We supply handling equipment to builders of packaging lines, who fit it into their own fenced cells.
They are asking for a four-axis palletizing robot with a carton gripper, complete from the floor up.

1. Volume is 300 a year. Our shop machines, welds and assembles. This volume won't carry permanent metal moulds, and the fitters share one hoist.
2. Payload is 120 kg at the tool flange. Reach is 2.58 m at full stretch, from the waist axis to the flange axis.
3. Some builders fit their own tools, so the flange follows ISO 9409-1-125-6-M10.
4. The gripper takes cartons to 40 kg, 300 to 370 mm across the gripped sides and up to 330 mm high. It picks them from roller conveyors with 50 mm rollers at 100 mm pitch.
5. Stacks start on a pallet deck 150 mm above the floor and end at 1.8 m. Carton centres lie 1.2 to 2.2 m from the waist axis, anywhere around the robot, with no dead sector.
6. The flange stays level everywhere.
7. Waist, shoulder and elbow reach at least 90°/s and the flange 250°/s. Positions repeat within ±1 mm.
8. If power or air fails, the arm stays where it is and the carton stays held.
9. Hard stops at waist, shoulder and elbow catch a runaway at full speed and load.
10. Total mass is at most 1,500 kg with the gripper. A fork truck lifts it, on forks 150 mm wide and 50 mm thick.
11. The standing part fits within 1.3 m square and is held by M20 floor anchors.
12. The control cabinet is separate and runs the drives at 400 V. Air arrives at 6 bar in a 10 mm hose. All services enter at one place.
13. Halls are full of cardboard dust. Regreasing and re-zeroing are done on site without dismantling the joints.

**Design reasoning**

**How high the shoulder must stand**

The top carton sets the height. On a 1.8 m stack the underside of a 330 mm carton is at 1,470 mm. I add 100 mm to carry it over, about 600 mm up to the flange and 200 mm to the wrist pivot, which puts the pivot at 2,370 mm. With arms of 1,000 and 1,090 mm and the forearm at most 20° above level, the pivot rises 1,000 + 1,090 × sin 20° = 1,373 mm above the shoulder. The shoulder is 682 mm above the robot's base face, so on the floor the robot gets to 2,055 mm and fails.

A taller cast base would cure that, but it needs a much deeper mould. I choose a 710 mm pedestal of sawn tube and plate, welded, with its top skimmed afterwards. The shoulder is then at 1,392 mm, and even at 2.2 m out the pivot gets to 2,533 mm. The pallet deck is still in range: at 2.2 m out the lower arm is 21° above level and the forearm 48° below, at 1.2 m 40° above and 95° below.

The elbow stops 24° short of straight, so shoulder to wrist is 2,043 mm at most. Adding 300 mm from waist to shoulder and 235 mm from wrist to flange axis gives 2,578 mm. By estimate, arm and load then pull about 8 kN m about the stand's middle, and the whole weight on a half-width of 565 mm resists with about the same. The feet must be anchored, so each has five 22 mm holes.

**Keeping the load level, and what the shoulder pays**

The load alone asks 120 × 9.81 × 2.04 = 2,400 N m of the shoulder. With the arm's own weight I estimate 6,300 N m. A 32 N m motor through 170:1 at 80% gives 4,350 N m, so something must help. A counterweight 0.4 m behind the axis would need about 690 kg for 2,700 N m, which breaks the mass limit. A nitrogen spring pushing on an ear of the lower arm does it: 22 kN × 124 mm = 2,700 N m at full stretch, and more as the gas is compressed. That leaves 3,600 N m. The spring is longest with the arm nearly upright, where little help is needed, and uses 118 of its 160 mm stroke.

For the level flange I compare a tilt drive at the wrist with two parallelograms. A motor and reducer like the flange's weigh 19 kg, less than a crank and two links do. But they make a fifth driven axis, and any fault in it tips the load. The parallelograms hold the flange level without a drive, so I accept their weight. One link runs from a bracket on the turntable to a crank at the elbow, the other from the crank to the wrist. They also carry the load's moment at the wrist, 120 × 9.81 × 0.235 = 277 N m. The top link's lever is shortest with the forearm 20° up, 115 mm, so the load puts 2.4 kN on it. The controller keeps both links short of their dead centres.

The elbow motor could sit at the shoulder and work through a rod. Over the 125° of elbow travel, that rod would keep under half its lever at the ends. I put the drive in the elbow and accept its roughly 70 kg there.

The forearm and wrist housing are A356. In iron, a forearm of about 50 kg would weigh about 130 and add 80 × 9.81 × 1.3 = 1,000 N m, which takes most or all of the shoulder's reserve. Base, turntable, lower arm and crank are ductile iron; the links and their bracket are grey iron. At 300 a year all of these are sand castings. That asks for draft of 1 to 1.5° on most walls, rounded edges, and core openings in the hollow arms, with only seats, joint faces and holes machined.

**Four drives from two sizes of motor**

Waist, shoulder and elbow each have a 5 kW motor of the same size, the shoulder's with a stronger brake; the flange has a 1.5 kW one. All use cycloidal reducers, because 1 mm at 2.58 m is only 1.3 minutes of arc. Their main bearings carry the joints as well. At 3,000 rpm, ratios of 137, 170, 141 and 60 allow 130, 105, 127 and 300°/s.

- The elbow holds about 2,300 N m against 3,130 rated. Because the wrist is levelled, the load's lever ends at the wrist pivot.
- The waist turns about 1,750 kg m² at full reach. Its 7,800 N m peak, kept for an emergency stop, halts that in 0.4 s from 100°/s, the cap that its hard stop asks for.
- The flange turns about 4 kg m² of gripper and carton. Reaching 300°/s in 0.2 s takes about 100 N m of the 345 rated.

A 36 N m brake holds 5,080 N m at the elbow. At the shoulder it would hold 36 × 170 = 6,120 N m, less than the 6,300 that the arm needs if the balancer has lost its gas. The shoulder's motor is therefore a type of its own with a 50 N m brake, which holds 50 × 170 = 8,500 N m.

**A full turn that still has an end**

A fixed stop would cost about 15°: the turntable's lug is 44 mm wide and the pin that it meets 40 mm, at a radius of 324 mm. I put the pin on a lever that swings 38° each way in a well of the base. The buffers then meet at ±180.8°.

A runaway at full stretch would bring 4.5 kJ at 130°/s, nearly all that the pin can take. I cap the waist at 100°/s in its drive's safety function, which cuts the blow to 4.5 × (100/130)² = 2.7 kJ and costs some cycle time. The pin is soft S355, so that it is the fuse: it folds at 40³/6 × 430 MPa = 4.6 kN m and absorbs about 4.8 kJ. Lever and sleeve are 42CrMo4, to outlast it. Pin and buffers are renewed after a crash.

**Holding a carton when the hooks let go**

Three hooks, 8 mm thick and 100 mm apart, close between the conveyor's rollers and carry one edge of the carton. Opening, they sweep about 40 mm below it, so they must open above the pallet, and the clamp alone sets the carton down.

At full swing a 40 kg carton pulls 500 N: 392 N of weight and 314 N sideways. An emergency stop with 80 kg at the flange adds 40 × 2.58 × 7,800/1,480 = 540 N along the swing, which makes 740 N. A 50 mm cylinder clamps with 900 N. Two bare aluminium jaws at a friction of 0.3 would hold 540 N and drop it. Rubber on the moving jaw alone would bring 0.7 there, and 900 N in all. That is thin for an emergency stop, so the fixed jaw has rubber too: 2 × 0.7 × 900 = 1,260 N. The grip needs only 740 / 1,800 = 0.41, but whether dusty rubber keeps that has to be tested. The jaws close from 412 to 262 mm, with 368 mm of height between hooks and cylinder. Two carriages on each rail take the jaw's moment as a pair of forces. The jaws hang from slotted beams, and the gripper comes off whole by four M10 screws.

**Cables, dust and lifting**

One plug and one air inlet sit on a panel at the base. The harness rises through an 88 mm bore in the waist, with 1,090 mm of length to take the twist. Outside, lined clamps give shoulder and wrist a loop each and the elbow two.

Link pivots run on taper rollers behind lip seals, and a bellows covers the spring's rod. Each gear room has two grease ports. Without ports the pivots would have to be opened for grease, so those of links and crank have one in the cover, and the wrist's has one in the forearm's tip. All six are M6 for a nipple, with a plug in them until then, and old grease leaves past the seals, whose lips point outward. An 8 mm pin through reamed holes zeroes each axis.

Four fork pockets, 168 × 68 mm inside, are screwed to the base. Evenly loaded, each takes 3.3 kN at 152 mm from its screws, about 140 MPa in the 15 mm S355 plate. On two pockets it is 280 of 355 MPa, so a pose for lifting must be chosen that shares the weight. The forks must spread to 1,086 mm, which the buyer has yet to confirm.

**Putting it together**

The waist reducer goes under the turntable, the base under that, and the set onto the pedestal. Lower arm, balancer, forearm, wrist and links follow. Link pivots are set and closed on the bench, so on the robot only the pins' feet and the link bracket are screwed on. The crank's own pivot is closed in place. The balancer goes on empty and is charged with the arm upright. One hoist serves, group by group, if both arms are propped until their motors' brakes are in.

**Verdicts**

Reach is 2,578 mm, which meets 2.58 m only as rounded. Carton sizes and the stacking band are met by geometry. The full turn, level flange, flange standard and axis speeds are met. The 120 kg payload is met on static torque; gripper and heaviest carton together use about 80 kg of it. Mass is met at an estimated 1,330 kg. The standing part is met at 1,130 × 1,180 mm over its feet, and about 1,175 × 1,180 mm with the plug. Fork size, anchors and supplies are met. Re-zeroing on site is met, and so is regreasing of the four gear rooms and of the link, crank and wrist pivots. The balancer's two bearings are sealed and have no grease ports, so there regreasing is missed. Each needs a way drilled through its pin, and the pin's strength has to be worked out with it.

Repeatability, dust life and the grip after air loss are to be tested. The valves stay as they are without power, and a check valve keeps the clamp's air. If that leaks away in the test, the cylinder needs a rod lock. The brakes hold the arm, even if the balancer has lost its gas: the shoulder then needs 6,300 N m of its brake's 8,500.

Runaway stops are partly missed. The waist's takes 4.8 kJ against 2.7 on paper and needs a crash trial. Its motor may still drive, and 7,800 N m uses up the 2.1 kJ between them in 15°, so the turn while the pin folds has to be worked out first. The shoulder and elbow buffers are for a stall or slow overrun, not full speed, and even a stall isn't shown: at full stretch it puts 7,800 / 0.178 = 44 kN on the 28 × 24 mm of TPU that the lug covers at most, over 60 MPa. Those two need hydraulic shock absorbers, sized for each joint's energy with its motor still driving. The model below has neither these absorbers, nor the stop between forearm and crank described next, nor grease ways to the balancer's bearings, and it can't be released without them.

Three more trade-offs remain. The harness loops at the arm's joints bend to about 3.5 diameters with little to spare, and their life in flexing stays open until a trial. The gripper's hose halves the flange's ±360°. The top link clears the lower arm only down to the forearm's limit of 118° below level, which the controller must keep. A stop between forearm and crank must back it, there and before the upper dead centre. It can meet a runaway before the elbow's buffers do, so it needs shock absorbers too, and the rear link, its bracket and the crank's pin have to be worked out for the blow.

design.py (build123d, millimetres) builds the pieces and their assembly, and ends with product, the parts list, where each made piece names the folder of its shop programs. Its other words: bodies: what moves as one, the first standing still; joins: how the copies of a body hold; joints: a tree, each at 0 in the pose drawn; stops: copies that meet at the end of a range; loops: pins that close a linkage; couples: gears, screws, belts and cables; followers: pushed along until they touch; springs: their two ends; cables: drawn only; order: each copy with the way it comes from, and how far; show: about six seconds of the product at work; stands: false if it is held, hung or bolted down; mounted: what a wall, door or bench holds; pushed: stays until it is moved on; yearly: how many are made in a year; spec: the ratings, loads, sizes and flows of such a product; drives: what moves each axis; tools: tool points with their payload. Part 1 of 5:

FILE: design.py
"""Four-axis palletizing robot for 120 kg with its gripper, 2.58 m at full stretch, on a welded pedestal, with a gripper for cartons to 40 kg.

It works anchored to the floor in a fenced cell.
Links are drawn lying flat: X along the link, Z along its pivots, measured from the arm's middle plane toward the side of the levelling links.
"""

import math
from dataclasses import dataclass
from functools import cache

from build123d import *


# ---------------------------------------------------------------- axes and pose
SHOULDER_OUT, SHOULDER_UP = 300, 682
LOWER_LENGTH, FORE_LENGTH = 1000, 1090
WRIST_OUT, FLANGE_DOWN = 235, 200
FRONT_HORN, FRONT_HORN_ANGLE = 430, 144.5
REAR_HORN, REAR_HORN_ANGLE = 420, 28
WAIST_ANGLE, LOWER_ANGLE, FORE_ANGLE = 37, 56, -1.7
LOWER_BACK, LOWER_FORWARD, OVERRUN = 50, 175, 2  # the shoulder's buffers stand so far beyond its range

# ---------------------------------------------------------------- pedestal
STAND_HIGH, STAND_TOP, PLATE = 710, (910, 1000), 20
LEG, LEG_AT = (80, 160, 5), (405, 410)
RAIL, RAIL_HIGH = (80, 50, 4), 186
FOOT, FOOT_AT = (300, 340), (415, 420)
ANCHOR_HOLE, ANCHORS = 22, [(-120, 140), (0, 140), (120, 140), (120, 20), (120, -140)]
GUSSET, GUSSET_HIGH = 10, 140
BASE_BOLT_SUNK, WASHER, NUT = 13, (21, 37, 3), (30, 18)  # M20 through bolts

# ---------------------------------------------------------------- base
DRAFT = 1.5
BASE_HALF, BASE_FLANGE, BASE_CONE, BASE_DRUM, BASE_RIM = 352, 38, 318, 243, 293
DECK_LOW, DECK, DECK_TOP = 172, 197, 202  # the deck under the waist reducer
BOX_HALF, BOX_TOP, BOX_END, BOX_SLOPE = 200, 230, 466, 7
FORK_BOSS, FORK_SCREWS, FORK_AT, FORK_TUBE, FORK_LONG, FORK_PLATE = 64, 316, (280, 468), (180, 80, 6), 130, 15
PANEL, PANEL_WINDOW, PANEL_THICK = (396, 218), (352, 176, 20), 4
SOCKET_AT, LID_AT, AIR_AT, LID, LID_WINDOW = (-130, -5), (85, 30), (10, -65), (150, 120, 3), (120, 94, 6)
PANEL_FOAM, PANEL_SPACER = 5, (9, 3.5)  # spacers in the gasket's holes hold its squeeze at 30%
LID_FOAM, LID_SPACER = 3, (7, 2)  # 33%
STOP_PIVOT, STOP_ARM, STOP_THICK, STOP_HALF, STOP_NOSE, STOP_SWING = 400, 76, 50, 40, 34, 38
# The stop's soft pin is its fuse. 120 kg at full stretch bring 2.7 kJ at 100 degrees a second, where the drive's safety function caps the waist, and would bring 4.5 at 130, rotor included; the pin folds at 4.6 kN m and takes 4.8 kJ before the lug could ride over it.
# It passes on 105 kN at most: 530 MPa in the lever's eyes and 560 in the sleeve (yield 650), 230 in the turntable's lug (320). After a crash pin and buffers are renewed.
STOP_PIN, STOP_PIN_FREE, STOP_PIN_HEAD = 40, 72, (46, 3)
STOP_SEAT, STOP_WELL, STOP_TUB, STOP_WALL = 190, 183, 156, 18  # the lever lies in a well, whose walls take the blow in the plane of the roof: heights of its seat, floor and underside
STOP_SLEEVE, STOP_SUNK, STOP_FLOAT, STOP_COLLAR, STOP_BUFFER_AT = 55, 60, 1, (70, 5), 59  # the lever is faced and keeps its end float under the collar
STOP_LUG, STOP_RIB = (366, 430, 112, 38), (14, 146)  # lugs: from, to, back, height; their ribs: thickness, toe
OUTLET_AT, DRAIN_OUT, DRAIN_ANGLE = (-85, 50), 63, 60  # the waist's old grease leaves by a drain in the deck and a line to the panel
HARNESS_BEND, GLIDE, TUNNEL_FLOOR = 130, (50, 180, 5), 22  # the harness's loop under the deck rests on a glide strip
BASE_CLAMPS = [(60, -146, 136), (60, HARNESS_BEND, 72)]  # pads under the deck: where the harness comes in, and where its free loop begins
TUBE, TUBE_BORE = 100, 88  # cable tube through the waist
BOARD, BOARD_AT, BOARD_THICK, BOARD_PLUGS, BOARD_HOLES = (80, 40), (14, -22), 1.6, (-20, 15), [(-35, -15), (35, -15), (35, 15), (-35, 15)]

# ---------------------------------------------------------------- turntable
NECK, FLOOR_LOW, FLOOR, MOTOR_PAD, TOWER_TOP, TOWER_END = 297, 382, 406, 415, 640, 254
CHEEK_FAR, CHEEK_NEAR, SADDLE, SHOULDER_FACE = -60, -14, 62, -20
COLLAR_FAR, COLLAR_REAR, RIB, RIBS = -100, -96, 26, (-113, -262)  # collar and ribs behind the cheek, which make its neck 80 thick: 90 MPa at the waist's rated torque and 130 at its peak
NEAR_CHEEK, TOWER, BLOCK, BLOCK_SCREWS = (264, 290), (24, 148), 25, {"Near": 98, "Far": 72}
WAIST_MOTOR_OUT, WAIST_MOTOR_ANGLE = 160, 83
MOTOR_PLATE, PLATE_SPIGOT = (290, 22), 130
NOSE, NOSE_ANGLE = (-474, 556), 28
GREASE_BOSS = (-78, -82, FLOOR + 10)
HEEL = (-108, 772)  # seat of the rear buffer
SHOULDER_BUFFER_PLANE = 22
WAIST_LUG = (378, 22, 292, 318)  # reach, half width, underside, top
TOP_CLAMP, TOP_CLAMP_PAD = 470, -84  # height at which the harness is held on the waist's axis, and the face of its stay

# ---------------------------------------------------------------- lower arm: rows are x, rear, front, far side, near side
DISC, DISC_FAR, DISC_NEAR = 186, 75, 135
EAR_IN, EAR_OUT, EAR_PIN = 262, 305, (21, 129)
RING, RING_FAR, ELBOW_FACE, RING_FLOOR, RING_NEAR = 150, 134, 140, 176, 190
LOWER_WALL = 13
LOWER_ROWS = [(100, -92, 160, 80, 272), (270, -83, 156, 84, 272), (480, -77, 156, 108, 270), (735, -74, 156, 137, 266), (800, -52, 158, 139, 232), (870, -30, 162, 139, 196), (930, -20, 150, 140, 186)]
CLAMP_PADS = [(268, 38, 294), (680, 42, 276)]
BUFFER_LUG = (-23, 17, 125)  # lugs that meet the shoulder's buffers: both flanks, and the root

# ---------------------------------------------------------------- forearm: rows are x, under, over, far side, near side
FORE_WALL, TIP_HALF, TIP, FORE_PLUGS = 13, 69, 58, [(-925, -9), (-895, 5)]
ROOT, ROOT_FAR, ROOT_NEAR = 190, -78, 128
ELBOW_RANGE, ROOT_RELIEF, STRETCH_SEAT = (-98, 27), 100, (-24, -186)  # the rim is cut down for the lug that meets the second buffer
LEAD_WINDOW, LEAD_WINDOWS = (130, 50, 24), [(-513, 23, -70.5), (-777, 27, -67.2)]  # the wrist's leads enter and leave by the far wall
TIP_CLAMP, LEAD_SLANT, LEAD_SLOPE = (-865, 8, -76), 12, 20  # their clamp at the tip, and their angles to the arm's length and to that wall
CREASE_AT, CREASE_ANGLE, CREASE_LEAN = (-1030, -24, 64.5), 27, 6
FORE_ROWS = [(-1115, -70, 30, -64, 64), (-1040, -75, 47, -64, 64), (-875, -52, 77, -66, 66), (-716, -37, 108, -68, 68), (-555, -42, 132, -70, 72), (-388, -64, 148, -72, 80), (-230, -97, 162, -72, 94), (-60, -140, 172, -72, 112)]

# ---------------------------------------------------------------- crank, links, wrist
CRANK_FAR, CRANK_NEAR, HORN_FAR, HORN_NEAR, HUB = 248, 280, 244, 290, 68
BOSS, SPIGOT, SPIDER = 50, 4, 25
REAR_BAR, REAR_BOW = (86, 184, 222), 100
TOP_BAR, TOP_EYE, TOP_BOSSES = (62, 172, 206), (168, 215), [(-388, 2), (-698, 2)]
STRETCH_LUG_TOP = TOP_BAR[1] - 5  # the top link passes over the lower arm's lug when the forearm is tucked under
WRIST_IN, WRIST_SIDE, WRIST_LOW, WRIST_TOP, WRIST_SEAT, WRIST_FACE = 73, 100, -68, -4, -112, -166
WRIST_PADS = (-203, -116)
FLANGE_THICK = FLANGE_DOWN + WRIST_FACE
WRIST_SHIM = 0.5  # chosen at assembly to fill the gap under each flange of the pivot, so that the fork is not drawn in
WRIST_PILOT, WRIST_POCKET = 20, (28, 13)  # the pin passes both bearings and enters its cap so far; a screw in this pocket draws them together and ties the fork
GUARD = (180, 16)
WRIST_MOTOR_OUT, WRIST_MOTOR_ANGLE = 78, 132
PINION_POCKET, PINION_FLOOR, SUMP = 70, -65, (56, -74)  # the cast floor lies 5 under the pinion, on a boss of this radius and underside

# ---------------------------------------------------------------- balancer
BALANCER_PLANE, BALANCER_TAIL = 205, (301, 526)
BARREL, BARREL_END, PISTON_ROD = 100, 470, 45
EYE, EYE_LONG, EYE_THICK, EYE_BEARING = 42, 80, 40, (35, 62, 36)  # roller bearing SL04 5007 against a shoulder, which also holds the eye sideways
SPRING_OUT, SPRING_IN = 20, 140
TAIL_RELIEF = 0.4  # the tail pin's shoulder stays clear of the near block, so that its screws seat it on its end alone

# ---------------------------------------------------------------- gripper, from the middle of the tool flange
ADAPTER, RISER = (250, 310, 15), (95, 40, 40)
BEAM, BEAM_AT = (675, 40, 60), (12, 135)
BEAM_TOP = -ADAPTER[2] - RISER[2]
BEAM_LOW = BEAM_TOP - BEAM[2]
GUIDE_HIGH, GUIDE_AT, CROSS = 28, 182, (80, 380, 15)  # size 15 profile rail with its carriage
SLIDE_WIDE, SLIDE_AT, CARRIAGE_PITCH = 120, 42, 62  # two carriages a rail take the jaw's moment as a pair of forces
FLANGE_CIRCLE, FLANGE_RIM, FLANGE_RECESS = 125, 160, 80  # ISO 9409-1-125-6-M10: rim h8, recess H7
GRIPPER_HOLE, GRIPPER_WASHER = 13.5, (10.5, 20, 2)
CENTRING, CENTRING_BORE = 72, 60  # seat of the ring that pilots the gripper in the tool flange
JAW_TOP = BEAM_LOW - GUIDE_HIGH - CROSS[2]
JAW, JAW_AT = (400, 412, 12), (-205, 193)
WINDOW_WIDE, WINDOW_AT, FIXED_WINDOWS, MOVING_WINDOWS = 114, 95, (36, 137, 71), (53, 154, 83)  # height, first row, pitch
ANGLE, ANGLE_AT = (70, 10, 120), 130
FACING, FACING_MARGIN, FACING_TOP = 3, 8, 90  # rubber on both jaws: a friction of 0.7 holds 1,260 N, and 40 kg in an emergency stop pulls 740
FLAP_OUT, FLAP_SCREWS = 27, (-120, -40, 40, 120)
CLAMP_AXIS, CLAMP_NOSE, CLAMP_OPEN, CLAMP_SHUT = JAW_TOP - 32, 25, 20, 130
ROD_END = JAW_AT[0] + 75 - CLAMP_NOSE
HOOK_AXIS, HOOK_SHAFT, HOOK_PITCH, HOOK_THICK, FLAP = (-240, -538), 16, 100, 8, 4
# The hooks shut between a conveyor's rollers. Above the pallet they swing 114 degrees, to 8 mm over the carton's underside, and the clamp alone sets it down.
HOOK_LEVER, HOOK_LEVER_ANGLE, HOOK_TAIL, HOOK_STROKE = 48, 232, (-270, -272), 80
HOOK_PISTON, HOOK_PORTS, CLAMP_PORTS, FITTING = 32 + HOOK_STROKE, (26, 140), (20, 220), (12, 14)

# ---------------------------------------------------------------- harness
STAY = 6
SADDLES = {"Harness saddle": (47, 30), "Sleeve clamp": (47, 22), "Lead clamp": (29, 20), "Conduit clamp": (35, 22)}  # clear width, breadth of the band
SADDLE_SCREWS = {piece: wide / 2 + 8.5 for piece, (wide, _) in SADDLES.items()}
LINER, LINER_LONG = 3, 34  # rubber liners grip the 42 and 24 mm sleeves by 1 mm; the 36 mm conduit is rubber itself
CHEEK_CLAMP, CHEEK_CLAMP_DIP = (-8, 428), 20  # it points down into the shoulder's loop, which then bends on 3.5 diameters or more
ARM_SADDLE_SLANT, CRANK_SADDLE_SLANT = 5, -10  # the harness saddles lean into their loops, for the same bend
COMB, COMB_TIES, TIE = (140, 27, 22), (84, 104, 124), (4.8, 1.2)  # tongue of the arm stays: reach, half width, the same in its notches
TIE_SLOT, TIE_SLOT_AT = (24, 5, 2), 8  # two in the sloping leg of the turntable's stay
GROMMET = (2, 5, 15)  # wall, lip, depth
# straight legs, angles between them, width, thickness
STRIPS = {"Turntable stay": ((38, 62, 75), (50, -50), 72, 4), "Crank stay": ((64, 62), (-70,), 80, STAY), "Waist stay": ((34, 114), (90,), 44, STAY), "Socket stay": ((24, 34), (90,), 68, 4)}

# ---------------------------------------------------------------- stops, dowels, zeroing
BUFFER_HIGH, BUFFER_SUNK = 18, 15
BUFFERS = {"Waist buffer": (70, 36, 6, 40), "Shoulder buffer": (70, 36, 6, 40), "Elbow buffer": (78, 24, 6, 44), "Stretch buffer": (44, 24, 5, 22)}  # length, width, screws, their pitch
DOWELS = {"Base dowel": (16, 40), "Bracket dowel": (10, 40), "Block dowel": (10, 24), "Spider dowel": (10, 24), "Tool dowel": (10, 24), "Riser dowel": (10, 24), "Gauge dowel": (6, 20)}
DOWEL_SLACK, DOWEL_PLAY = 2.5, 0.04  # one dowel of a pair stands in a hole, the other in a slot that lets their pitch stray so far each way, and is so much wider
ZERO_PIN, ZERO_LOWER = 8, 60  # reamed holes line up across each axis with waist and flange at 0, the lower arm at this angle and the forearm level
SHOULDER_ZERO, ELBOW_ZERO = (230, -58), (178, 127)  # radius and angle on the lower arm
GAUGE_AT, GAUGE_PAD, GAUGE_THICK = (-96, -104), (46, 28), 12  # the gauge that carries the wrist's hole down beside the flange: height and face of its pad

PITCH = {3: 0.5, 4: 0.7, 5: 0.8, 6: 1, 8: 1.25, 10: 1.5, 12: 1.75, 16: 2, 20: 2.5, 24: 3}
CLEARANCE = {3: 3.4, 4: 4.5, 5: 5.5, 6: 6.6, 8: 9, 10: 11, 12: 13.5, 16: 17.5, 20: 22}
HEAD = {3: 5.5, 4: 7, 5: 8.5, 6: 10, 8: 13, 10: 16, 12: 18, 16: 24, 20: 30}
KEY = {3: 2.5, 4: 3, 5: 4, 6: 5, 8: 6, 10: 8, 12: 10, 16: 14, 20: 17}


@dataclass(frozen=True)
class Reducer:
    """A two-stage cycloidal reducer. Z runs inward from the carrier's face"""
    model: str
    kg: float
    outer: float
    spigot: float
    hub: float
    bore: float
    length: float
    flange: tuple
    sun: float  # pitch diameters
    planet: float
    pins: int
    gland: float  # diameter of the O-ring in the carrier's face, inside its screws
    wheel: tuple = ()  # the centre gear's large wheel: pitch diameter, from, to
    bearing: tuple = ()  # the centre gear's two ball bearings

    ratio = property(lambda r: 1 + r.pins * r.planet / r.sun)
    name = property(lambda r: f"{r.model}, with O-rings, {r.ratio:.4g}:1")
    lip = property(lambda r: round(r.length / 12))
    front = property(lambda r: round(0.32 * r.length))
    back = property(lambda r: round(0.64 * r.length))
    race = property(lambda r: round(0.14 * r.length))
    planets = property(lambda r: round(0.88 * r.length))
    cranks = property(lambda r: (r.sun + r.planet) / 2)
    lower_bearing = property(lambda r: r.planets - 1 - r.bearing[2])
    upper_bearing = property(lambda r: r.wheel[2] + 3)
    step = property(lambda r: round(r.hub / 45))
    pin = property(lambda r: round(r.hub / 32))


@dataclass(frozen=True)
class Motor:
    """A servo motor. Z runs from the flange's face into the body."""
    name: str
    kg: float
    square: float
    length: float
    spigot: float
    circle: float
    screw: int
    shaft: tuple
    key: tuple
    bearing: tuple

    flange = property(lambda m: m.square / 10)
    body = property(lambda m: m.length - 58)
    wall = property(lambda m: m.length - 116)


@dataclass(frozen=True)
class Pivot:
    """An overhung pin with two taper roller bearings. A spacer between the cones sets their preload, so the nut is torqued home; a tab washer locks it. Z runs from the pin's foot"""
    bearing: tuple
    seal: tuple
    nut: tuple
    washer: tuple
    gap: float
    cover: float
    cover_screw: int

    mouth, first = SPIGOT + 2, 25
    second = property(lambda p: p.first + p.bearing[2] + p.gap)
    nut_at = property(lambda p: p.second + p.bearing[2])
    end = property(lambda p: p.nut_at + p.nut[1] + 5)
    tip = property(lambda p: p.end - 1)


REDUCERS = {
    "Waist": Reducer("hollow cycloidal reducer RV-320C with centre and input gear", 84, 440, 380, 340, 124, 122, (60, 100), 156, 90, 60, 144, (254, 131, 153), (120, 150, 16)),
    "Shoulder": Reducer("cycloidal reducer RV-450E with input gear", 68, 370, 324, 300, 60, 125, (60, 95), 32, 136, 40, 144),
    "Elbow": Reducer("cycloidal reducer RV-320E with input gear", 45, 325, 284, 262, 56, 120, (24, 52), 32, 112, 40, 144),
    "Wrist": Reducer("cycloidal reducer 600 N m with centre and input gear", 10, 183, 150, 134, 30, 72, (32, 54), 48, 30, 52, 50, (100, 108, 122), (20, 37, 9)),
}
MOTORS = {
    "Large": Motor("AC servo motor 400 V 5 kW 32 N m, 3000 rpm at most, with 24 V 36 N m brake, absolute encoder and shaft seal", 25, 180, 265, 114.3, 200, 12, (35, 70), (10, 8), (72, 17)),
    "Shoulder": Motor("AC servo motor 400 V 5 kW 32 N m, 3000 rpm at most, with 24 V 50 N m brake, absolute encoder and shaft seal", 26, 180, 265, 114.3, 200, 12, (35, 70), (10, 8), (72, 17)),  # holds the arm without the balancer
    "Small": Motor("AC servo motor 400 V 1.5 kW 7.2 N m, 3000 rpm at most, with 24 V 10 N m brake, absolute encoder and shaft seal", 9, 130, 236, 110, 145, 8, (22, 40), (6, 6), (50, 14)),
}
PIVOTS = {"Link": Pivot((35, 62, 18), (55, 70, 8), (52, 8), (57, 1.25), 12, 92, 5), "Crank": Pivot((50, 80, 20), (70, 90, 8), (70, 11), (74, 1.25), 6, 130, 6)}
WRIST_BEARING, WRIST_SEAL, WRIST_CAP, COVER = (40, 68, 19), (60, 80, 8), (116, 8), 6
EDGE_BREAK = 0.4  # cut edges that a hand meets are chamfered so much, or tumbled
TIGHT = 0.04  # interference of pressed bearing rings
LEAD_IN, SEAL_LEAD_IN = (0.8, 45), (3, 30)  # length and angle; the long one opens 1 mm a side wider than the O-ring that enters it
KEYWAY, TAB = (7, 4), (6, 2.5)  # width and depth, for lock washers to DIN 5406
PILOT_PLAY = 0.02  # seats of reducers and motors are H7, and their spigots so much smaller: no input gear is over 0.03 off centre
MOTOR_SEAL = (12, 6)  # keeps the gear room's grease out of the motor: how much wider than the shaft, and how deep
CORD, GROOVE = 3, (4, 2.25)  # O-rings are squeezed by a quarter
WAIST, SHOULDER, ELBOW, HAND = REDUCERS.values()
LARGE, SMALL = MOTORS["Large"], MOTORS["Small"]
LINK_PIVOT, CRANK_PIVOT = PIVOTS.values()
# Each axis: its motor, and the pitch diameter and reach of its input gear
INPUTS = {"Waist": ("Large", 66, 85), "Shoulder": ("Shoulder", SHOULDER.sun, 186), "Elbow": ("Large", ELBOW.sun, 114), "Wrist": ("Small", 56, 56)}
# Motor to joint: 137, 170 (motor and carrier stand, the case turns), 141 and 60 to 1
RATIOS = {axis: r.ratio * r.wheel[0] / INPUTS[axis][1] if r.wheel else r.ratio - (r is SHOULDER) for axis, r in REDUCERS.items()}


# ================================================================ sketch and feature tools
FLIP, UPRIGHT, LEVEL, ALONG_X = Rot(180, 0, 0), Rot(90, 0, 0), Rot(-90, 0, 0), Rot(0, 90, 0)
QUARTERS = [(1, 1), (-1, 1), (-1, -1), (1, -1)]


def polar(radius, angle, about=(0, 0)):
    return about[0] + radius * math.cos(math.radians(angle)), about[1] + radius * math.sin(math.radians(angle))


def circle_of(count, diameter, start=0):
    return [polar(diameter / 2, start + 360 * k / count) for k in range(count)]


def four(x, y):
    return [(i * x, j * y) for i, j in QUARTERS]


def rect(x0, x1, y0, y1, radius=0):
    return [(x0, y0, radius), (x1, y0, radius), (x1, y1, radius), (x0, y1, radius)]


def centred(width, height, radius=0):
    return rect(-width / 2, width / 2, -height / 2, height / 2, radius)


def outline(points, inset=0.0, z=0.0, soft=False):
    """A closed line through corners (x, y, radius), set in by inset. Radii that don't fit between their neighbours shrink; soft corners are parabolas, for lofts."""
    spots, count = [Vector(p[0], p[1], z) for p in points], len(points)
    hand = math.copysign(1, sum(spots[k - 1].cross(spots[k]).Z for k in range(count)))
    ways = [(spots[(k + 1) % count] - spots[k]).normalized() for k in range(count)]
    turns = [math.atan2(ways[k - 1].cross(ways[k]).Z, ways[k - 1].dot(ways[k])) for k in range(count)]
    legs = [(p[2] if len(p) > 2 else 0) * abs(math.tan(t / 2)) for p, t in zip(points, turns)]
    room = [min(1, 0.96 * (spots[(k + 1) % count] - spots[k]).length / max(legs[k] + legs[(k + 1) % count], 1e-9)) for k in range(count)]
    corners = []
    for k, (spot, turn) in enumerate(zip(spots, turns)):
        a, b, slope = ways[k - 1], ways[k], abs(math.tan(turn / 2))
        spot += Vector(0, 0, hand).cross(a + b) * (inset / (1 + a.dot(b)))
        if legs[k]:
            radius = max(legs[k] * min(room[k - 1], room[k]) / slope - inset * hand * math.copysign(1, turn), 0.4)
            corners.append([spot - a * radius * slope, spot + (b - a).normalized() * (0 if soft else radius / math.cos(turn / 2) - radius), spot + b * radius * slope])
        else:
            corners.append([spot])
    edges = []
    for corner, following in zip(corners, corners[1:] + corners[:1]):
        if len(corner) == 3:
            edges.append(Edge.make_bezier(*corner) if soft else Edge.make_three_point_arc(*corner))
        edges.append(Edge.make_line(corner[-1], following[0]))
    return Wire(edges)


def prism(points, z0, z1):
    return Solid.extrude(Face(outline(points, z=z0)), (0, 0, z1 - z0))


def block(x0, x1, y0, y1, z0, z1):
    return prism(rect(x0, x1, y0, y1), z0, z1)


def rod(diameter, z0, z1, at=(0, 0)):
    return Solid.make_cylinder(diameter / 2, abs(z1 - z0), Plane((*at, min(z0, z1))))


def turned(profile):
    """A profile of (radius, z, corner radius) revolved about Z."""
    return Solid.revolve(Face(outline(profile)).moved(UPRIGHT), 360, Axis.Z)


def ring(bore, outer, z0, z1):
    return turned(rect(bore / 2, outer / 2, z0, z1))


def face_groove(diameter):
    return ring(diameter - GROOVE[0], diameter + GROOVE[0], 0, GROOVE[1])


def hexagon(flats, z0, z1):
    return prism(circle_of(6, flats / math.cos(math.pi / 6)), z0, z1)


def level_edges(solid, *heights):
    return [e for e in solid.edges() if any(all(abs((e @ t).Z - z) < 1e-4 for t in (0, 0.4, 1)) for z in heights)]


def slab(points, z0, z1, edge=0, parting=None, draft=DRAFT):
    """A cast wall or pocket, drafted from z0, or both ways from its parting, with its free edges rounded."""
    levels, widest = ([z0, z1], z0) if parting is None else ([z0, parting, z1], parting)
    solid = Solid.make_loft([outline(points, abs(z - widest) * math.tan(math.radians(draft)), z) for z in levels], ruled=True)
    return solid.fillet(edge, level_edges(solid, *(z for z in levels if z != widest))) if edge else solid


def boss(radius, z0, z1, at=(0, 0), edge=0, parting=None):
    """A round cast boss, drafted like a slab."""
    levels, widest = ([z0, z1], z0) if parting is None else ([z0, parting, z1], parting)
    side = [(radius - abs(z - widest) * math.tan(math.radians(DRAFT)), z, edge * (z != widest)) for z in levels]
    return turned([(0, z0), *side, (0, z1)]).moved(Pos(*at))


def flowing(rows, count=24):
    """Rows at even steps on smooth curves through the given ones."""
    rates = [[(v - u) / (b[0] - a[0]) for u, v in zip(a, b)] for a, b in zip(rows, rows[1:])]
    slopes = [rates[0], *([2 * p * q / (p + q) if p * q > 0 else 0 for p, q in zip(a, b)] for a, b in zip(rates, rates[1:])), rates[-1]]
    for i in range(count):
        x = rows[0][0] + (rows[-1][0] - rows[0][0]) * i / (count - 1)
        k = max(j for j in range(len(rows) - 1) if rows[j][0] <= x)
        h = rows[k + 1][0] - rows[k][0]
        t = (x - rows[k][0]) / h
        yield [(1 + 2 * t) * (1 - t) ** 2 * a + t * (1 - t) ** 2 * h * p + t * t * (3 - 2 * t) * b + t * t * (t - 1) * h * q for a, b, p, q in zip(rows[k], rows[k + 1], slopes[k], slopes[k + 1])]


def limb(rows, near, far, wall=0):
    """An arm lofted along X through eight-sided sections; near and far are its bevels (across, share of the depth). With wall: the room inside."""
    sections = []
    for x, y0, y1, z0, z1 in flowing(rows):
        up, down, radius = near[1] * (z1 - z0), far[1] * (z1 - z0), 12 + wall
        corners = [(y0 + far[0], z0), (y1 - far[0], z0), (y1, z0 + down), (y1 - 2, z1 - up), (y1 - near[0], z1), (y0 + near[0], z1), (y0 + 2, z1 - up), (y0, z0 + down)]
        sections.append(Plane.YZ * outline([(*c, radius) for c in corners], wall, x, soft=True))
    return Solid.make_loft(sections)


def blended(part, radius, *spots):
    """Fillets the run of inside corners that passes nearest each spot."""
    solid, sides = part.solid(), {}
    for face in solid.faces():
        for edge in face.edges():
            sides.setdefault(edge, []).append(face)
    corners = {edge: edge @ 0.5 for edge, faces in sides.items() if faces[0].normal_at(edge @ 0.5).cross(faces[-1].normal_at(edge @ 0.5)).dot(edge % 0.5) < -0.5}
    runs = Wire.combine(corners, 1e-3)
    middles = [edge @ 0.5 for spot in spots for edge in min(runs, key=lambda run: run.distance_to(spot)).edges()]
    return solid.fillet(radius, [edge for edge, middle in corners.items() if any((middle - other).length < 0.01 for other in middles)])


def bent(legs, angles, width, thick):
    """A strip along X with its underside on Z = 0, folded between its straight legs at an inside radius of one thickness."""
    solids, at = [], Location()
    for leg, angle in zip(legs, [*angles, 0]):
        solids.append(block(0, leg, -width / 2, width / 2, 0, thick).moved(at))
        at *= Pos(leg, 0, 0)
        if angle:
            centre = 2 * thick if angle > 0 else -thick
            end = Plane.YZ * Face(outline(rect(-width / 2, width / 2, 0, thick)))
            solids.append(Solid.revolve(end, abs(angle), Axis((0, 0, centre), (0, -angle, 0))).moved(at))
            at *= Pos(0, 0, centre) * Rot(0, -angle, 0) * Pos(0, 0, -centre)
    return solids


def cut(*solids):
    add(solids, mode=Mode.SUBTRACT)


# ================================================================ where everything stands
J2 = (-SHOULDER_OUT, SHOULDER_UP)
J3 = polar(LOWER_LENGTH, LOWER_ANGLE, J2)
HORN_FRONT, HORN_REAR = polar(FRONT_HORN, FRONT_HORN_ANGLE), polar(REAR_HORN, REAR_HORN_ANGLE)
FIXED_PIN = polar(REAR_HORN, REAR_HORN_ANGLE, J2)
BALANCER_HEAD = polar(EAR_PIN[1], LOWER_ANGLE + 90, polar(EAR_PIN[0], LOWER_ANGLE, J2))
BALANCER_LENGTH = math.dist(BALANCER_HEAD, BALANCER_TAIL)
WAIST_MOTOR, WRIST_MOTOR = polar(WAIST_MOTOR_OUT, WAIST_MOTOR_ANGLE), polar(WRIST_MOTOR_OUT, WRIST_MOTOR_ANGLE, (-WRIST_OUT, 0))
HOOK_PIN = polar(HOOK_LEVER, HOOK_LEVER_ANGLE, HOOK_AXIS)
HOOK_LENGTH = math.dist(HOOK_TAIL, HOOK_PIN)
LINK_NEAR, LINK_FAR = HORN_FAR - 2, HORN_FAR + SPIGOT - LINK_PIVOT.end
HORN_BOSS = (TOP_EYE[0] + SPIGOT - LINK_PIVOT.end, TOP_EYE[0] - 2)
CRANK_FOOT = RING_FLOOR + SPIDER - SPIGOT
CONE_BACK, CAP_FACE = TIP_HALF - 13, WRIST_SIDE + WRIST_SHIM + WRIST_CAP[1]
PILOT_END, POCKET_FLOOR = CONE_BACK + WRIST_PILOT, CAP_FACE - WRIST_POCKET[1]
EYE_FAR, EYE_NEAR = BALANCER_PLANE - EYE_BEARING[2] / 2, BALANCER_PLANE + EYE_BEARING[2] / 2
EYE_SPACER = EYE_FAR - TOWER[1]
BRACKET_FOOT, BRACKET_BOSS, BRACKET_PARTING = TOWER_TOP - FIXED_PIN[1], (96, LINK_FAR - 2), 104


def toward(a, b):
    return Pos(*a) * Rot(0, 0, math.degrees(math.atan2(b[1] - a[1], b[0] - a[0])))


def up(z):
    return Pos(0, 0, z)


def spin(angle):
    return Rot(0, 0, angle)


BASE = up(STAND_HIGH)
TABLE = BASE * spin(WAIST_ANGLE)
SIDE = TABLE * UPRIGHT
LOWER = SIDE * Pos(*J2) * spin(LOWER_ANGLE)
LOWER_TOP = LOWER * Pos(LOWER_LENGTH, 0)
CRANK = SIDE * Pos(*J3)
FORE = CRANK * spin(FORE_ANGLE)
WRIST = FORE * Pos(-FORE_LENGTH, 0) * spin(-FORE_ANGLE)
BRACKET = SIDE * Pos(*FIXED_PIN)
J4 = WRIST * LEVEL * Pos(-WRIST_OUT, 0)
TOOL = J4 * up(-FLANGE_DOWN) * spin(-WAIST_ANGLE)
BALANCER = SIDE * up(BALANCER_PLANE) * toward(BALANCER_HEAD, BALANCER_TAIL)
TAIL = SIDE * Pos(*BALANCER_TAIL)
BOX_FACE = Pos(BOX_END, 0, 118) * Rot(0, 90 - BOX_SLOPE, 0) * spin(90)
PANEL_FACE = BASE * BOX_FACE * up(PANEL_SPACER[1] + PANEL_THICK)
LID_BACK = PANEL_FACE * Pos(*LID_AT, LID_SPACER[1]) * FLIP
PANEL_SCREWS, LID_SCREWS = four(186, 98) + four(62, 98) + [(-187, 0), (187, 0)], four(68, 53)
EARTH_BOSS = Pos(368, -163, 60) * ALONG_X * spin(-90)  # in the connector box
EARTH = BASE * EARTH_BOSS
STOP = BASE * Pos(STOP_PIVOT, 0, STOP_SEAT)
HOOKS = TOOL * UPRIGHT * Pos(*HOOK_AXIS)
HOOK_CYLINDER = TOOL * UPRIGHT * toward(HOOK_TAIL, HOOK_PIN) * ALONG_X
FIXED_JAW, MOVING_JAW = TOOL * Pos(JAW_AT[0], 0, JAW_TOP) * spin(180), TOOL * Pos(JAW_AT[1], 0, JAW_TOP)  # X points away from the carton
HANGING = ALONG_X * spin(90)
SHOULDER_BUFFERS = {LOWER_FORWARD + OVERRUN: Pos(*NOSE) * spin(NOSE_ANGLE), LOWER_BACK - OVERRUN: Pos(*HEEL)}
BUFFER_LUGS = [(Pos(*J2) * spin(angle)).inverse() * buffer for angle, buffer in SHOULDER_BUFFERS.items()]
ELBOW_PAD = Pos(LOWER_LENGTH, 0) * spin(158) * Pos(242, 0, 103)  # end of the lug on the lower arm that the elbow's buffer meets
ELBOW_BUFFER = Pos(-238, 8, 114) * UPRIGHT
WAIST_STAY = Plane((TOP_CLAMP_PAD, SADDLES["Sleeve clamp"][0] / 2 + 46, TOP_CLAMP), (0, -1, 0), (1, 0, 0)).location
DRAIN = Pos(*polar(DRAIN_OUT, DRAIN_ANGLE), DECK_LOW) * FLIP
STAY_PAD = Pos(-266, 210) * spin(63)
CRANK_STAY = CRANK * STAY_PAD * up(CRANK_NEAR + 4)
CRANK_SHELF = CRANK_STAY * Pos(STRIPS["Crank stay"][0][0], 0, -STAY) * Rot(0, -STRIPS["Crank stay"][1][0], 0) * up(2 * STAY)
ARM_STAYS = [LOWER * Pos(*pad) * spin(turn) for pad, turn in zip(CLAMP_PADS, (0, 180))]
FAR_WINDOWS = [Pos(*at) * Rot(0, 0.7, 0) * spin(side * LEAD_SLANT) * FLIP for at, side in zip(LEAD_WINDOWS, (-1, 1))]
TIP_PAD = Pos(*TIP_CLAMP) * spin(180 + LEAD_SLANT) * FLIP * Rot(0, -LEAD_SLOPE, 0)
GAUGE = Pos(-WRIST_OUT, *GAUGE_AT) * Rot(0, 180, 0)
GAUGE_HOLE = FLANGE_THICK / 2 - FLANGE_DOWN - GAUGE_AT[0]
WRIST_STAY = WRIST * Pos(-296, -40, -133) * Rot(0, 180, 0)
SOCKET_STAY = WRIST_STAY * Pos(0, 80, STAY) * spin(90)
SIGNAL_SOCKET, AIR_OUTLET = (SOCKET_STAY * Pos(32, y, 26) * ALONG_X for y in (16, -16))  # where the gripper is plugged in

PLACES = {
    "Pedestal top": [up(STAND_HIGH - PLATE)],
    "Leg": [Pos(x, y, PLATE) for x, y in four(*LEG_AT)],
    "Long rail": [Pos(RAIL[0] / 2 - LEG_AT[0], j * (LEG_AT[1] + 32), RAIL_HIGH) * HANGING for j in (1, -1)],
    "Side rail": [Pos(i * LEG_AT[0], LEG_AT[1] - LEG[1] / 2, RAIL_HIGH) * UPRIGHT for i in (1, -1)],
    "Foot": [Pos(i * FOOT_AT[0], j * FOOT_AT[1], PLATE / 2) * Rot(90 - 90 * j, 90 - 90 * i, 0) * up(-PLATE / 2) for i, j in QUARTERS],
    "Long gusset": [Pos(i * (LEG_AT[0] + LEG[0] / 2), j * LEG_AT[1], PLATE) * spin(90 - 90 * i) * UPRIGHT * up(-GUSSET / 2) for i, j in QUARTERS],
    "Short gusset": [Pos(i * (LEG_AT[0] - 22), j * (LEG_AT[1] + LEG[1] / 2), PLATE) * spin(90 * j) * UPRIGHT * up(-GUSSET / 2) for i, j in QUARTERS],
    "Top gusset": [Pos(LEG_AT[0] - LEG[0] / 2, -LEG_AT[1] - 58, STAND_HIGH - PLATE) * Rot(0, 180, 0) * UPRIGHT],
    "Base": [BASE],
    "Fork plate": [BASE * Pos(i * FORK_AT[0], j * FORK_AT[1], FORK_BOSS) * spin(90 - 90 * j) for i, j in QUARTERS],
    "Fork pocket": [BASE * Pos(x - FORK_LONG / 2, y, FORK_BOSS + FORK_PLATE + FORK_TUBE[1] / 2) * HANGING for x, y in four(*FORK_AT)],
    "Panel gasket": [BASE * BOX_FACE],
    "Panel spacer": [BASE * BOX_FACE * Pos(*at) for at in PANEL_SCREWS],
    "Connector panel": [PANEL_FACE * up(-PANEL_THICK)],
    "Earth lug": [EARTH],
    "Harness socket": [PANEL_FACE * Pos(*SOCKET_AT)],
    "Harness plug": [PANEL_FACE * Pos(*SOCKET_AT, 28)],
    "Plug gland": [PANEL_FACE * Pos(*SOCKET_AT) * Pos(0, 12, 98)],
    "Air inlet": [PANEL_FACE * Pos(*AIR_AT)],
    "Air inlet nut": [PANEL_FACE * Pos(*AIR_AT, -PANEL_THICK) * FLIP],
    "Grease elbow": [BASE * DRAIN],
    "Grease outlet": [PANEL_FACE * Pos(*OUTLET_AT)],
    "Socket stay": [SOCKET_STAY],
    "Air outlet": [AIR_OUTLET],
    "Signal socket": [SIGNAL_SOCKET],
    "Signal plug": [SIGNAL_SOCKET * up(16), TOOL * Pos(0, -39, BEAM_LOW + 38) * UPRIGHT],
    "Lid gasket": [PANEL_FACE * Pos(*LID_AT)],
    "Lid spacer": [PANEL_FACE * Pos(*LID_AT) * Pos(*at) for at in LID_SCREWS],
    "Battery lid": [LID_BACK * FLIP],
    "Battery pack": [LID_BACK * Pos(0, 24)],
    "Board spacer": [LID_BACK * Pos(*BOARD_AT) * Pos(*at) for at in BOARD_HOLES],
    "Battery board": [LID_BACK * Pos(*BOARD_AT, 12)],
    "Stop sleeve": [STOP],
    "Stop lever": [STOP * up(0.2)],
    "Stop pin": [STOP * Pos(-STOP_ARM, 0, 0.2)],
    "Waist buffer": [STOP * Pos(-STOP_BUFFER_AT, side * STOP_HALF, STOP_THICK / 2 + 0.2) * Rot(-90 * side, 0, 0) for side in (1, -1)],
    "Cable tube": [BASE * up(DECK_LOW)],
    "Cable bush": [BASE * up(DECK_LOW - 6) * FLIP, BASE * up(FLOOR + 6)],
    "Waist stay": [TABLE * WAIST_STAY],
    "Tube seal": [TABLE * up(FLOOR_LOW)],
    "Turntable": [TABLE],
    "Motor plate": [SIDE * Pos(*J2, CHEEK_FAR) * FLIP],
    "Link bracket": [BRACKET],
    "Lower arm": [LOWER],
    "Forearm": [FORE],
    "Crank spider": [LOWER_TOP * up(RING_FLOOR)],
    "Crank": [CRANK],
    "Rear link": [BRACKET * spin(LOWER_ANGLE)],
    "Top link": [CRANK * Pos(*HORN_FRONT) * spin(FORE_ANGLE)],
    "Wrist housing": [WRIST],
    "Wrist pin": [WRIST],
    "Wrist cap": [WRIST * FLIP],
    "Wrist spacer": [WRIST],
    "Wrist shim": [WRIST * up(WRIST_SIDE), WRIST * FLIP * up(WRIST_SIDE)],
    "Guard ring": [J4 * up(WRIST_FACE + HAND.lip)],
    "Tool flange": [TOOL],
    "Shoulder buffer": [SIDE * at * up(SHOULDER_BUFFER_PLANE) * LEVEL * spin(90) for at in SHOULDER_BUFFERS.values()],
    "Elbow buffer": [FORE * ELBOW_BUFFER],
    "Stretch buffer": [FORE * Pos(*STRETCH_SEAT, 115) * spin(-90) * UPRIGHT],
    "Balancer barrel": [BALANCER * ALONG_X],
    "Balancer rod": [BALANCER * ALONG_X],
    "Bellows": [BALANCER * ALONG_X],
    "Bellows band": [BALANCER * ALONG_X],
    "Balancer eye": [BALANCER, BALANCER * Pos(BALANCER_LENGTH, 0) * spin(180)],
    "Balancer head pin": [LOWER * Pos(*EAR_PIN)],
    "Balancer tail pin": [TAIL],
    "Balancer spacer": [TAIL * up(TOWER[1]), LOWER * Pos(*EAR_PIN, EYE_NEAR)],
    "Head spacer": [LOWER * Pos(*EAR_PIN, DISC_NEAR)],
    "Near balancer block": [TAIL * up(NEAR_CHEEK[0])],
    "Far balancer block": [TAIL * up(TOWER[1]) * FLIP],
    "Turntable stay": [SIDE * Pos(135, 442, NEAR_CHEEK[1]) * spin(180)],
    "Arm stay": ARM_STAYS,
    "Cable tie": [stay * Pos(x, 0, 3) for stay in ARM_STAYS for x in COMB_TIES],
    "Crank stay": [CRANK_STAY],
    "Harness saddle": [*(LOWER * Pos(x + way * 25, y, z + 3) * spin(ARM_SADDLE_SLANT) for (x, y, z), way in zip(CLAMP_PADS, (-1, 1))), CRANK_SHELF * Pos(40, 0) * spin(CRANK_SADDLE_SLANT)],
    "Sleeve clamp": [
        SIDE * Pos(*CHEEK_CLAMP, NEAR_CHEEK[1]) * spin(180 + CHEEK_CLAMP_DIP), FORE * Pos(-215, 60, -78) * spin(235) * FLIP,
        BASE * Pos(*BASE_CLAMPS[0]) * spin(180) * FLIP, TABLE * Pos(0, SADDLES["Sleeve clamp"][0] / 2, TOP_CLAMP) * UPRIGHT * spin(90), BASE * Pos(*BASE_CLAMPS[1]) * FLIP],
    "Lead clamp": [FORE * TIP_PAD, WRIST_STAY * Pos(-74, 14, STAY) * spin(LEAD_SLANT)],
    "Window grommet": [FORE * at for at in FAR_WINDOWS],
    "Glide strip": [BASE * Pos(BASE_CONE, 0, TUNNEL_FLOOR)],
    "Zero gauge": [WRIST * GAUGE],
    "Conduit clamp": [WRIST_STAY * Pos(0, 262, STAY) * spin(50)],
    "Wrist stay": [WRIST_STAY],
    "Adapter plate": [TOOL * up(-ADAPTER[2])],
    "Centring ring": [TOOL * up(-ADAPTER[2])],
    "Riser": [TOOL * Pos(x, y, BEAM_TOP) * spin(180 * (x < 0)) for x, y in four((ADAPTER[0] - RISER[0]) / 2, BEAM_AT[1])],
    "Beam": [TOOL * Pos(BEAM_AT[0] - BEAM[0] / 2, j * BEAM_AT[1], BEAM_TOP - BEAM[2] / 2) * HANGING for j in (1, -1)],
    "Beam cap": [TOOL * Pos(BEAM_AT[0] + i * BEAM[0] / 2, j * BEAM_AT[1], BEAM_TOP - BEAM[2] / 2) * spin(90 - 90 * i) * HANGING for i, j in QUARTERS],
    "Guide rail": [TOOL * Pos(GUIDE_AT, j * BEAM_AT[1], BEAM_LOW) * FLIP for j in (1, -1)],
    "Carriage": [MOVING_JAW * Pos(SLIDE_AT + x, y, CROSS[2] + GUIDE_HIGH) * FLIP for x, y in four(CARRIAGE_PITCH / 2, BEAM_AT[1])],
    "Packer": [FIXED_JAW * Pos(JAW[2] + CROSS[0] / 2, j * BEAM_AT[1], CROSS[2]) for j in (1, -1)],
    "Fixed cross plate": [FIXED_JAW * Pos(JAW[2] + CROSS[0] / 2, 0)],
    "Moving cross plate": [MOVING_JAW * Pos(SLIDE_AT, 0)],
    "Jaw angle": [jaw * Pos(JAW[2], j * ANGLE_AT) * LEVEL for jaw in (FIXED_JAW, MOVING_JAW) for j in (1, -1)],
    "Fixed jaw": [FIXED_JAW * HANGING],
    "Moving jaw": [MOVING_JAW * HANGING],
    "Jaw facing": [MOVING_JAW * HANGING * up(-FACING)],
    "Fixed jaw facing": [FIXED_JAW * HANGING * up(-FACING)],
    "Valve bridge": [TOOL * Pos(15, 0, BEAM_LOW - CROSS[2])],
    "Bridge tab": [TOOL * Pos(15, 0, BEAM_LOW) * spin(turn) * UPRIGHT * up(BEAM_AT[1] + BEAM[1] / 2) for turn in (0, 180)],
    "Valve island": [TOOL * Pos(15, 0, BEAM_LOW)],
    "Clamp cylinder": [TOOL * Pos(CLAMP_NOSE, 0, CLAMP_AXIS) * HANGING],
    "Clamp rod": [TOOL * Pos(CLAMP_NOSE, 0, CLAMP_AXIS) * HANGING],
    "Rod coupling": [TOOL * Pos(JAW_AT[0], 0, CLAMP_AXIS) * HANGING],
    "Hook shaft": [HOOKS],
    "Hook": [HOOKS * up(k * HOOK_PITCH - HOOK_THICK / 2) for k in (-1, 1)],
    "Lever hook": [HOOKS * up(-HOOK_THICK / 2)],
    "Hook flap": [HOOKS * Pos(FLAP_OUT, -10) * ALONG_X],
    "Flap spacer": [HOOKS * Pos(HOOK_SHAFT / 2, 0, -x) * ALONG_X for x in FLAP_SCREWS],
    "Hook bearing": [HOOKS * up(k * 182 - 10) for k in (-1, 1)],
    "Hook cylinder": [HOOK_CYLINDER],
    "Hook rod": [HOOK_CYLINDER],
    "Cylinder foot": [TOOL * UPRIGHT * Pos(*HOOK_TAIL)],
    "Clevis pin": [TOOL * UPRIGHT * Pos(*at) for at in (HOOK_TAIL, HOOK_PIN)],
    "Link pin": [BRACKET * up(BRACKET_BOSS[1] - SPIGOT), *(CRANK * Pos(*horn, HORN_FAR + SPIGOT) * FLIP for horn in (HORN_REAR, HORN_FRONT)), WRIST * Pos(*HORN_FRONT, TOP_EYE[0] + SPIGOT) * FLIP],
    "Crank pin": [CRANK * up(CRANK_FOOT)],
    "Waist reducer carrier": [BASE * up(DECK)],
    "Shoulder reducer carrier": [SIDE * Pos(*J2, SHOULDER_FACE)],
    "Elbow reducer carrier": [LOWER_TOP * up(ELBOW_FACE) * FLIP],
    "Wrist reducer carrier": [TOOL * up(FLANGE_DOWN + WRIST_FACE) * spin(30)],
    "Large motor housing": [TABLE * Pos(*WAIST_MOTOR, MOTOR_PAD), FORE * up(ROOT_FAR) * spin(90) * FLIP],
    "Shoulder motor housing": [SIDE * Pos(*J2, CHEEK_FAR - MOTOR_PLATE[1]) * FLIP * spin(90)],
    "Small motor housing": [WRIST * LEVEL * Pos(*WRIST_MOTOR, WRIST_TOP) * spin(180)],
}
PLACES["Eye bearing inner"] = PLACES["Eye bearing outer"] = [eye * up(-EYE_BEARING[2] / 2) for eye in PLACES["Balancer eye"]]
PLACES["Wrist cone"] = PLACES["Wrist cup"] = [side * up(CONE_BACK) * FLIP for side in (WRIST, WRIST * FLIP)]
PLACES["Wrist seal"] = [side * up(TIP_HALF - 9) for side in (WRIST, WRIST * FLIP)]
PLACES["Sleeve liner"], PLACES["Lead liner"] = PLACES["Sleeve clamp"] + PLACES["Harness saddle"], PLACES["Lead clamp"]
PLACES["Gripper washer"] = [riser * Pos(30, 0, -BEAM_TOP) for riser in PLACES["Riser"]]
PLACES["Hook bush"] = PLACES["Hook bearing"]
PLACES["Bulkhead nut"] = [PLACES[piece][0] * up(-4) * FLIP for piece in ("Grease outlet", "Air outlet", "Signal socket")]
PLACES["Shaft clip"] = [HOOKS * side * up(192.3) for side in (Location(), FLIP)]
PLACES["Clevis clip"] = [pin * up(12.2) for pin in PLACES["Clevis pin"]]
PLACES["Slot nut"] = [tab * Pos(0, y, -2) * FLIP for tab in PLACES["Bridge tab"] for y in (12, 48)]
PLACES["Hose clip"] = [PLACES["Bridge tab"][0] * Pos(0, 48, 6)]
PLACES["Motor plate O-ring"] = PLACES["Motor plate"]
GUARD_SCREWS = [spin(angle) * up(GUARD[1] / 2) * ALONG_X for angle in (45, 135)]
PLACES["Guard set screw"] = [PLACES["Guard ring"][0] * at * up((HAND.spigot - PILOT_PLAY) / 2 + 12) for at in GUARD_SCREWS]
for kind, pivot in PIVOTS.items():
    pins = PLACES[f"{kind} pin"]
    PLACES[f"{kind} cone"] = PLACES[f"{kind} cup"] = [pin * at for pin in pins for at in (up(pivot.first), up(pivot.nut_at) * FLIP)]
    PLACES[f"{kind} seal"] = [pin * up(pivot.mouth + 1 + pivot.seal[2]) * FLIP for pin in pins]  # lip outward, to let old grease out
    for part, z in (("spacer", pivot.second - pivot.gap), ("lock washer", pivot.nut_at), ("locknut", pivot.nut_at + pivot.washer[1]), ("cover", pivot.end)):
        PLACES[f"{kind} {part}"] = [pin * up(z) for pin in pins]

for size, motor in MOTORS.items():
    flanges = PLACES[f"{size} motor housing"]
    PLACES |= {f"{size} motor {part}": flanges for part in ("stator", "rotor", "brake", "encoder", "cap", "key", "O-ring")}
    PLACES[f"{size} motor bearing"] = [flange * up(z) for flange in flanges for z in (4, motor.wall)]
    PLACES[f"{size} motor seal"] = [flange * up(MOTOR_SEAL[1] - 3) * FLIP for flange in flanges]
MOTOR_AT = dict(zip(("Waist", "Elbow", "Shoulder", "Wrist"), PLACES["Large motor housing"] + PLACES["Shoulder motor housing"] + PLACES["Small motor housing"]))
PLACES["Power plug"] = [MOTOR_AT[axis] * Pos(MOTORS[size].square / 2 + 14, 0, MOTORS[size].wall) * ALONG_X for axis, (size, *_) in INPUTS.items()]
PLACES["Encoder plug"] = [MOTOR_AT[axis] * Pos(MOTORS[size].square / 2 + 14, 0, MOTORS[size].body + 20) * ALONG_X for axis, (size, *_) in INPUTS.items()]
for axis, reducer in REDUCERS.items():
    face = PLACES[f"{axis} reducer carrier"][0]
    PLACES |= {f"{axis} {part}": [face] for part in ("reducer case", "reducer seal", "case O-ring", "carrier O-ring")}
    PLACES[f"{axis} main bearing"] = [face * up(z) for z in (reducer.front - reducer.race, reducer.back)]
    PLACES[f"{axis} cycloid disc"] = [face * up((reducer.front + reducer.back) / 2) * turn for turn in (Location(), FLIP)]
    PLACES[f"{axis} crankshaft"] = [face * Pos(*at) for at in circle_of(3, 2 * reducer.cranks, 60)]
    PLACES[f"{axis} input gear"] = [MOTOR_AT[axis]]
    if reducer.wheel:
        PLACES[f"{axis} centre gear"] = [face]
        PLACES[f"{axis} centre bearing"] = [face * up(reducer.lower_bearing)]
        PLACES[f"{axis} gear bearing inner"] = PLACES[f"{axis} gear bearing outer"] = [face * up(reducer.upper_bearing)]


# ================================================================ screwed joints; each piece takes its holes from this list
# All screws go in with thread locker and are tightened to torque: class 12.9 at reducers, pins and balancer blocks, 8.8 elsewhere.
@dataclass(frozen=True)
class Hole:
    """Drilled down the Z of its place. A thread is (size, depth, pitch), a counterbore (diameter, depth, how far above the place it starts)."""
    at: Location
    drill: float
    depth: float
    thread: tuple = ()
    counterbore: tuple = ()
    countersink: float = 0
    reamed: bool = False


@dataclass(frozen=True)
class Slot:
    """Milled down the Z of its place, which is its middle; its length, between the centres of its round ends, lies along X."""
    at: Location
    length: float
    width: float
    depth: float


SCREWS, HOLES, SCREWED_TO, DOWELLED_TO = {}, {}, {}, {}
SLOTS = {f"{kind} pin": [Slot(Pos(p.bearing[0] / 2, 0, (p.nut_at + p.tip) / 2) * ALONG_X, p.tip - p.nut_at + 2, *KEYWAY)] for kind, p in PIVOTS.items()}
ORANGE, GREY, BLACK, DARK, ZINC, ALLOY = "#ee8a0e paint", "#bcc6c8 paint", "black paint", "blackened steel", "zinc steel", "aluminium"


def place_of(copy):
    piece, _, number = copy.rpartition("-")
    return PLACES[piece][int(number) - 1]


def tapped(at, size, depth, fine=None):
    pitch = fine or PITCH[size]
    return Hole(at, round(size - pitch + 0.01, 1), depth + 2 * pitch, (size, depth, pitch))


def hole_in(copy, at, *sizes, **kind):
    """A hole down the Z of a place in the assembly."""
    HOLES.setdefault(copy.rpartition("-")[0], []).append(Hole(place_of(copy).inverse() * at, *sizes, **kind))


def dowel(name, face, points, below, above=None, sunk=None, through=0, slotted=False):
    """Dowels across a joint's face: pressed into the copy below it, and a push fit in the one above. slotted: there the second stands in a slot that points at the first."""
    size, length = DOWELS[name]
    sunk = sunk or length / 2
    for k, point in enumerate(points):
        at = face * Pos(*point)
        PLACES.setdefault(name, []).append(at * up(-sunk))
        DOWELLED_TO[f"{name}-{len(PLACES[name])}"] = below
        if below.endswith("-1"):
            hole_in(below, at, size, sunk + 2, reamed=True)
        if slotted and k:
            slot = Slot(place_of(above).inverse() * face * toward(point, points[0]) * FLIP, 2 * DOWEL_SLACK, size + DOWEL_PLAY, (through or length - sunk) + 1)
            SLOTS.setdefault(above.rpartition("-")[0], []).append(slot)
        elif above:
            hole_in(above, at * FLIP, size, (through or length - sunk) + 3, reamed=True)


def screw(name, size, length, face, points, through, into, sunk=0.0, spot=0.0, flat=False, finish=DARK, further=0, clearance=None):
    """Socket screws on a face, through (copy, thickness) pairs into a tapped copy; sunk in counterbores, on spot faces, or with flat heads."""
    SCREWS[name] = ("ISO10642" if flat else "ISO4762", size, length, finish)
    for point in points:
        at, down = face * Pos(*point), 0
        PLACES.setdefault(name, []).append(at * up(-sunk))
        SCREWED_TO[f"{name}-{len(PLACES[name])}"] = into
        for copy, thick in [*through, (into, 0)]:
            local = place_of(copy).inverse() * at * up(-down)
            if not thick:
                hole = tapped(local, size, length + sunk - down + 2 * PITCH[size] + further)
            elif down:
                hole = Hole(local, clearance or CLEARANCE[size], thick + 1)
            else:
                hole = Hole(local, CLEARANCE[size], thick + 1, (), (HEAD[size] + 2, sunk, spot) if sunk or spot else (), 2.24 * size * flat)
            if copy.endswith("-1"):
                HOLES.setdefault(copy[:-2], []).append(hole)
            down += thick


def groups(radius, *angles):
    """Three groups of screws, on the posts of a reducer's carrier."""
    return [polar(radius, post + side * angle) for post in (0, 120, 240) for angle in angles for side in (-1, 1)]


CARRIER_SCREWS = groups(115, 6.5, 19.5, 32.5) + groups(86, 10)
BASE_BOLTS = [BASE * Pos(*at) for at in four(262, 256) + four(318, 232)]
SCREWS["Base bolt"] = ("ISO4762", 20, 80, DARK)
PLACES["Base washer"] = [at * side for side in (up(BASE_FLANGE - BASE_BOLT_SUNK), up(-PLATE) * FLIP) for at in BASE_BOLTS]
PLACES["Base bolt"], PLACES["Base nut"] = ([at * up(WASHER[2]) for at in PLACES["Base washer"][k:k + 8]] for k in (0, 8))
for at in BASE_BOLTS:
    hole_in("Base-1", at * up(BASE_FLANGE), CLEARANCE[20], BASE_FLANGE + 1, counterbore=(WASHER[1] + 1, BASE_BOLT_SUNK, 4))
    hole_in("Pedestal top-1", at, CLEARANCE[20], PLATE + 1)
dowel("Base dowel", BASE, [(215, 280), (-215, -280)], "Pedestal top-1", "Base-1", slotted=True)
for k, at in enumerate(PLACES["Fork plate"], 1):
    screw("Fork screw", 16, 40, at * up(FORK_PLATE), [(x, FORK_SCREWS - FORK_AT[1]) for x in (-28, 28)], [(f"Fork plate-{k}", FORK_PLATE)], "Base-1")
for k, at in enumerate(PANEL_SCREWS, 1):
    screw("Panel screw", 6, 20, PANEL_FACE, [at], [("Connector panel-1", PANEL_THICK), (f"Panel spacer-{k}", PANEL_SPACER[1])], "Base-1", finish=ZINC)
screw("Earth screw", 6, 12, EARTH * up(1.5), [(0, 0)], [("Earth lug-1", 1.5)], "Base-1", finish=ZINC)
screw("Socket screw", 4, 10, PANEL_FACE * Pos(*SOCKET_AT, 5), four(16, 65), [("Harness socket-1", 5)], "Connector panel-1", finish=ZINC)
for k, at in enumerate(LID_SCREWS, 1):
    screw("Lid screw", 4, 10, PLACES["Battery lid"][0] * up(LID[2]), [at], [("Battery lid-1", LID[2]), (f"Lid spacer-{k}", LID_SPACER[1])], "Connector panel-1", finish=ZINC)
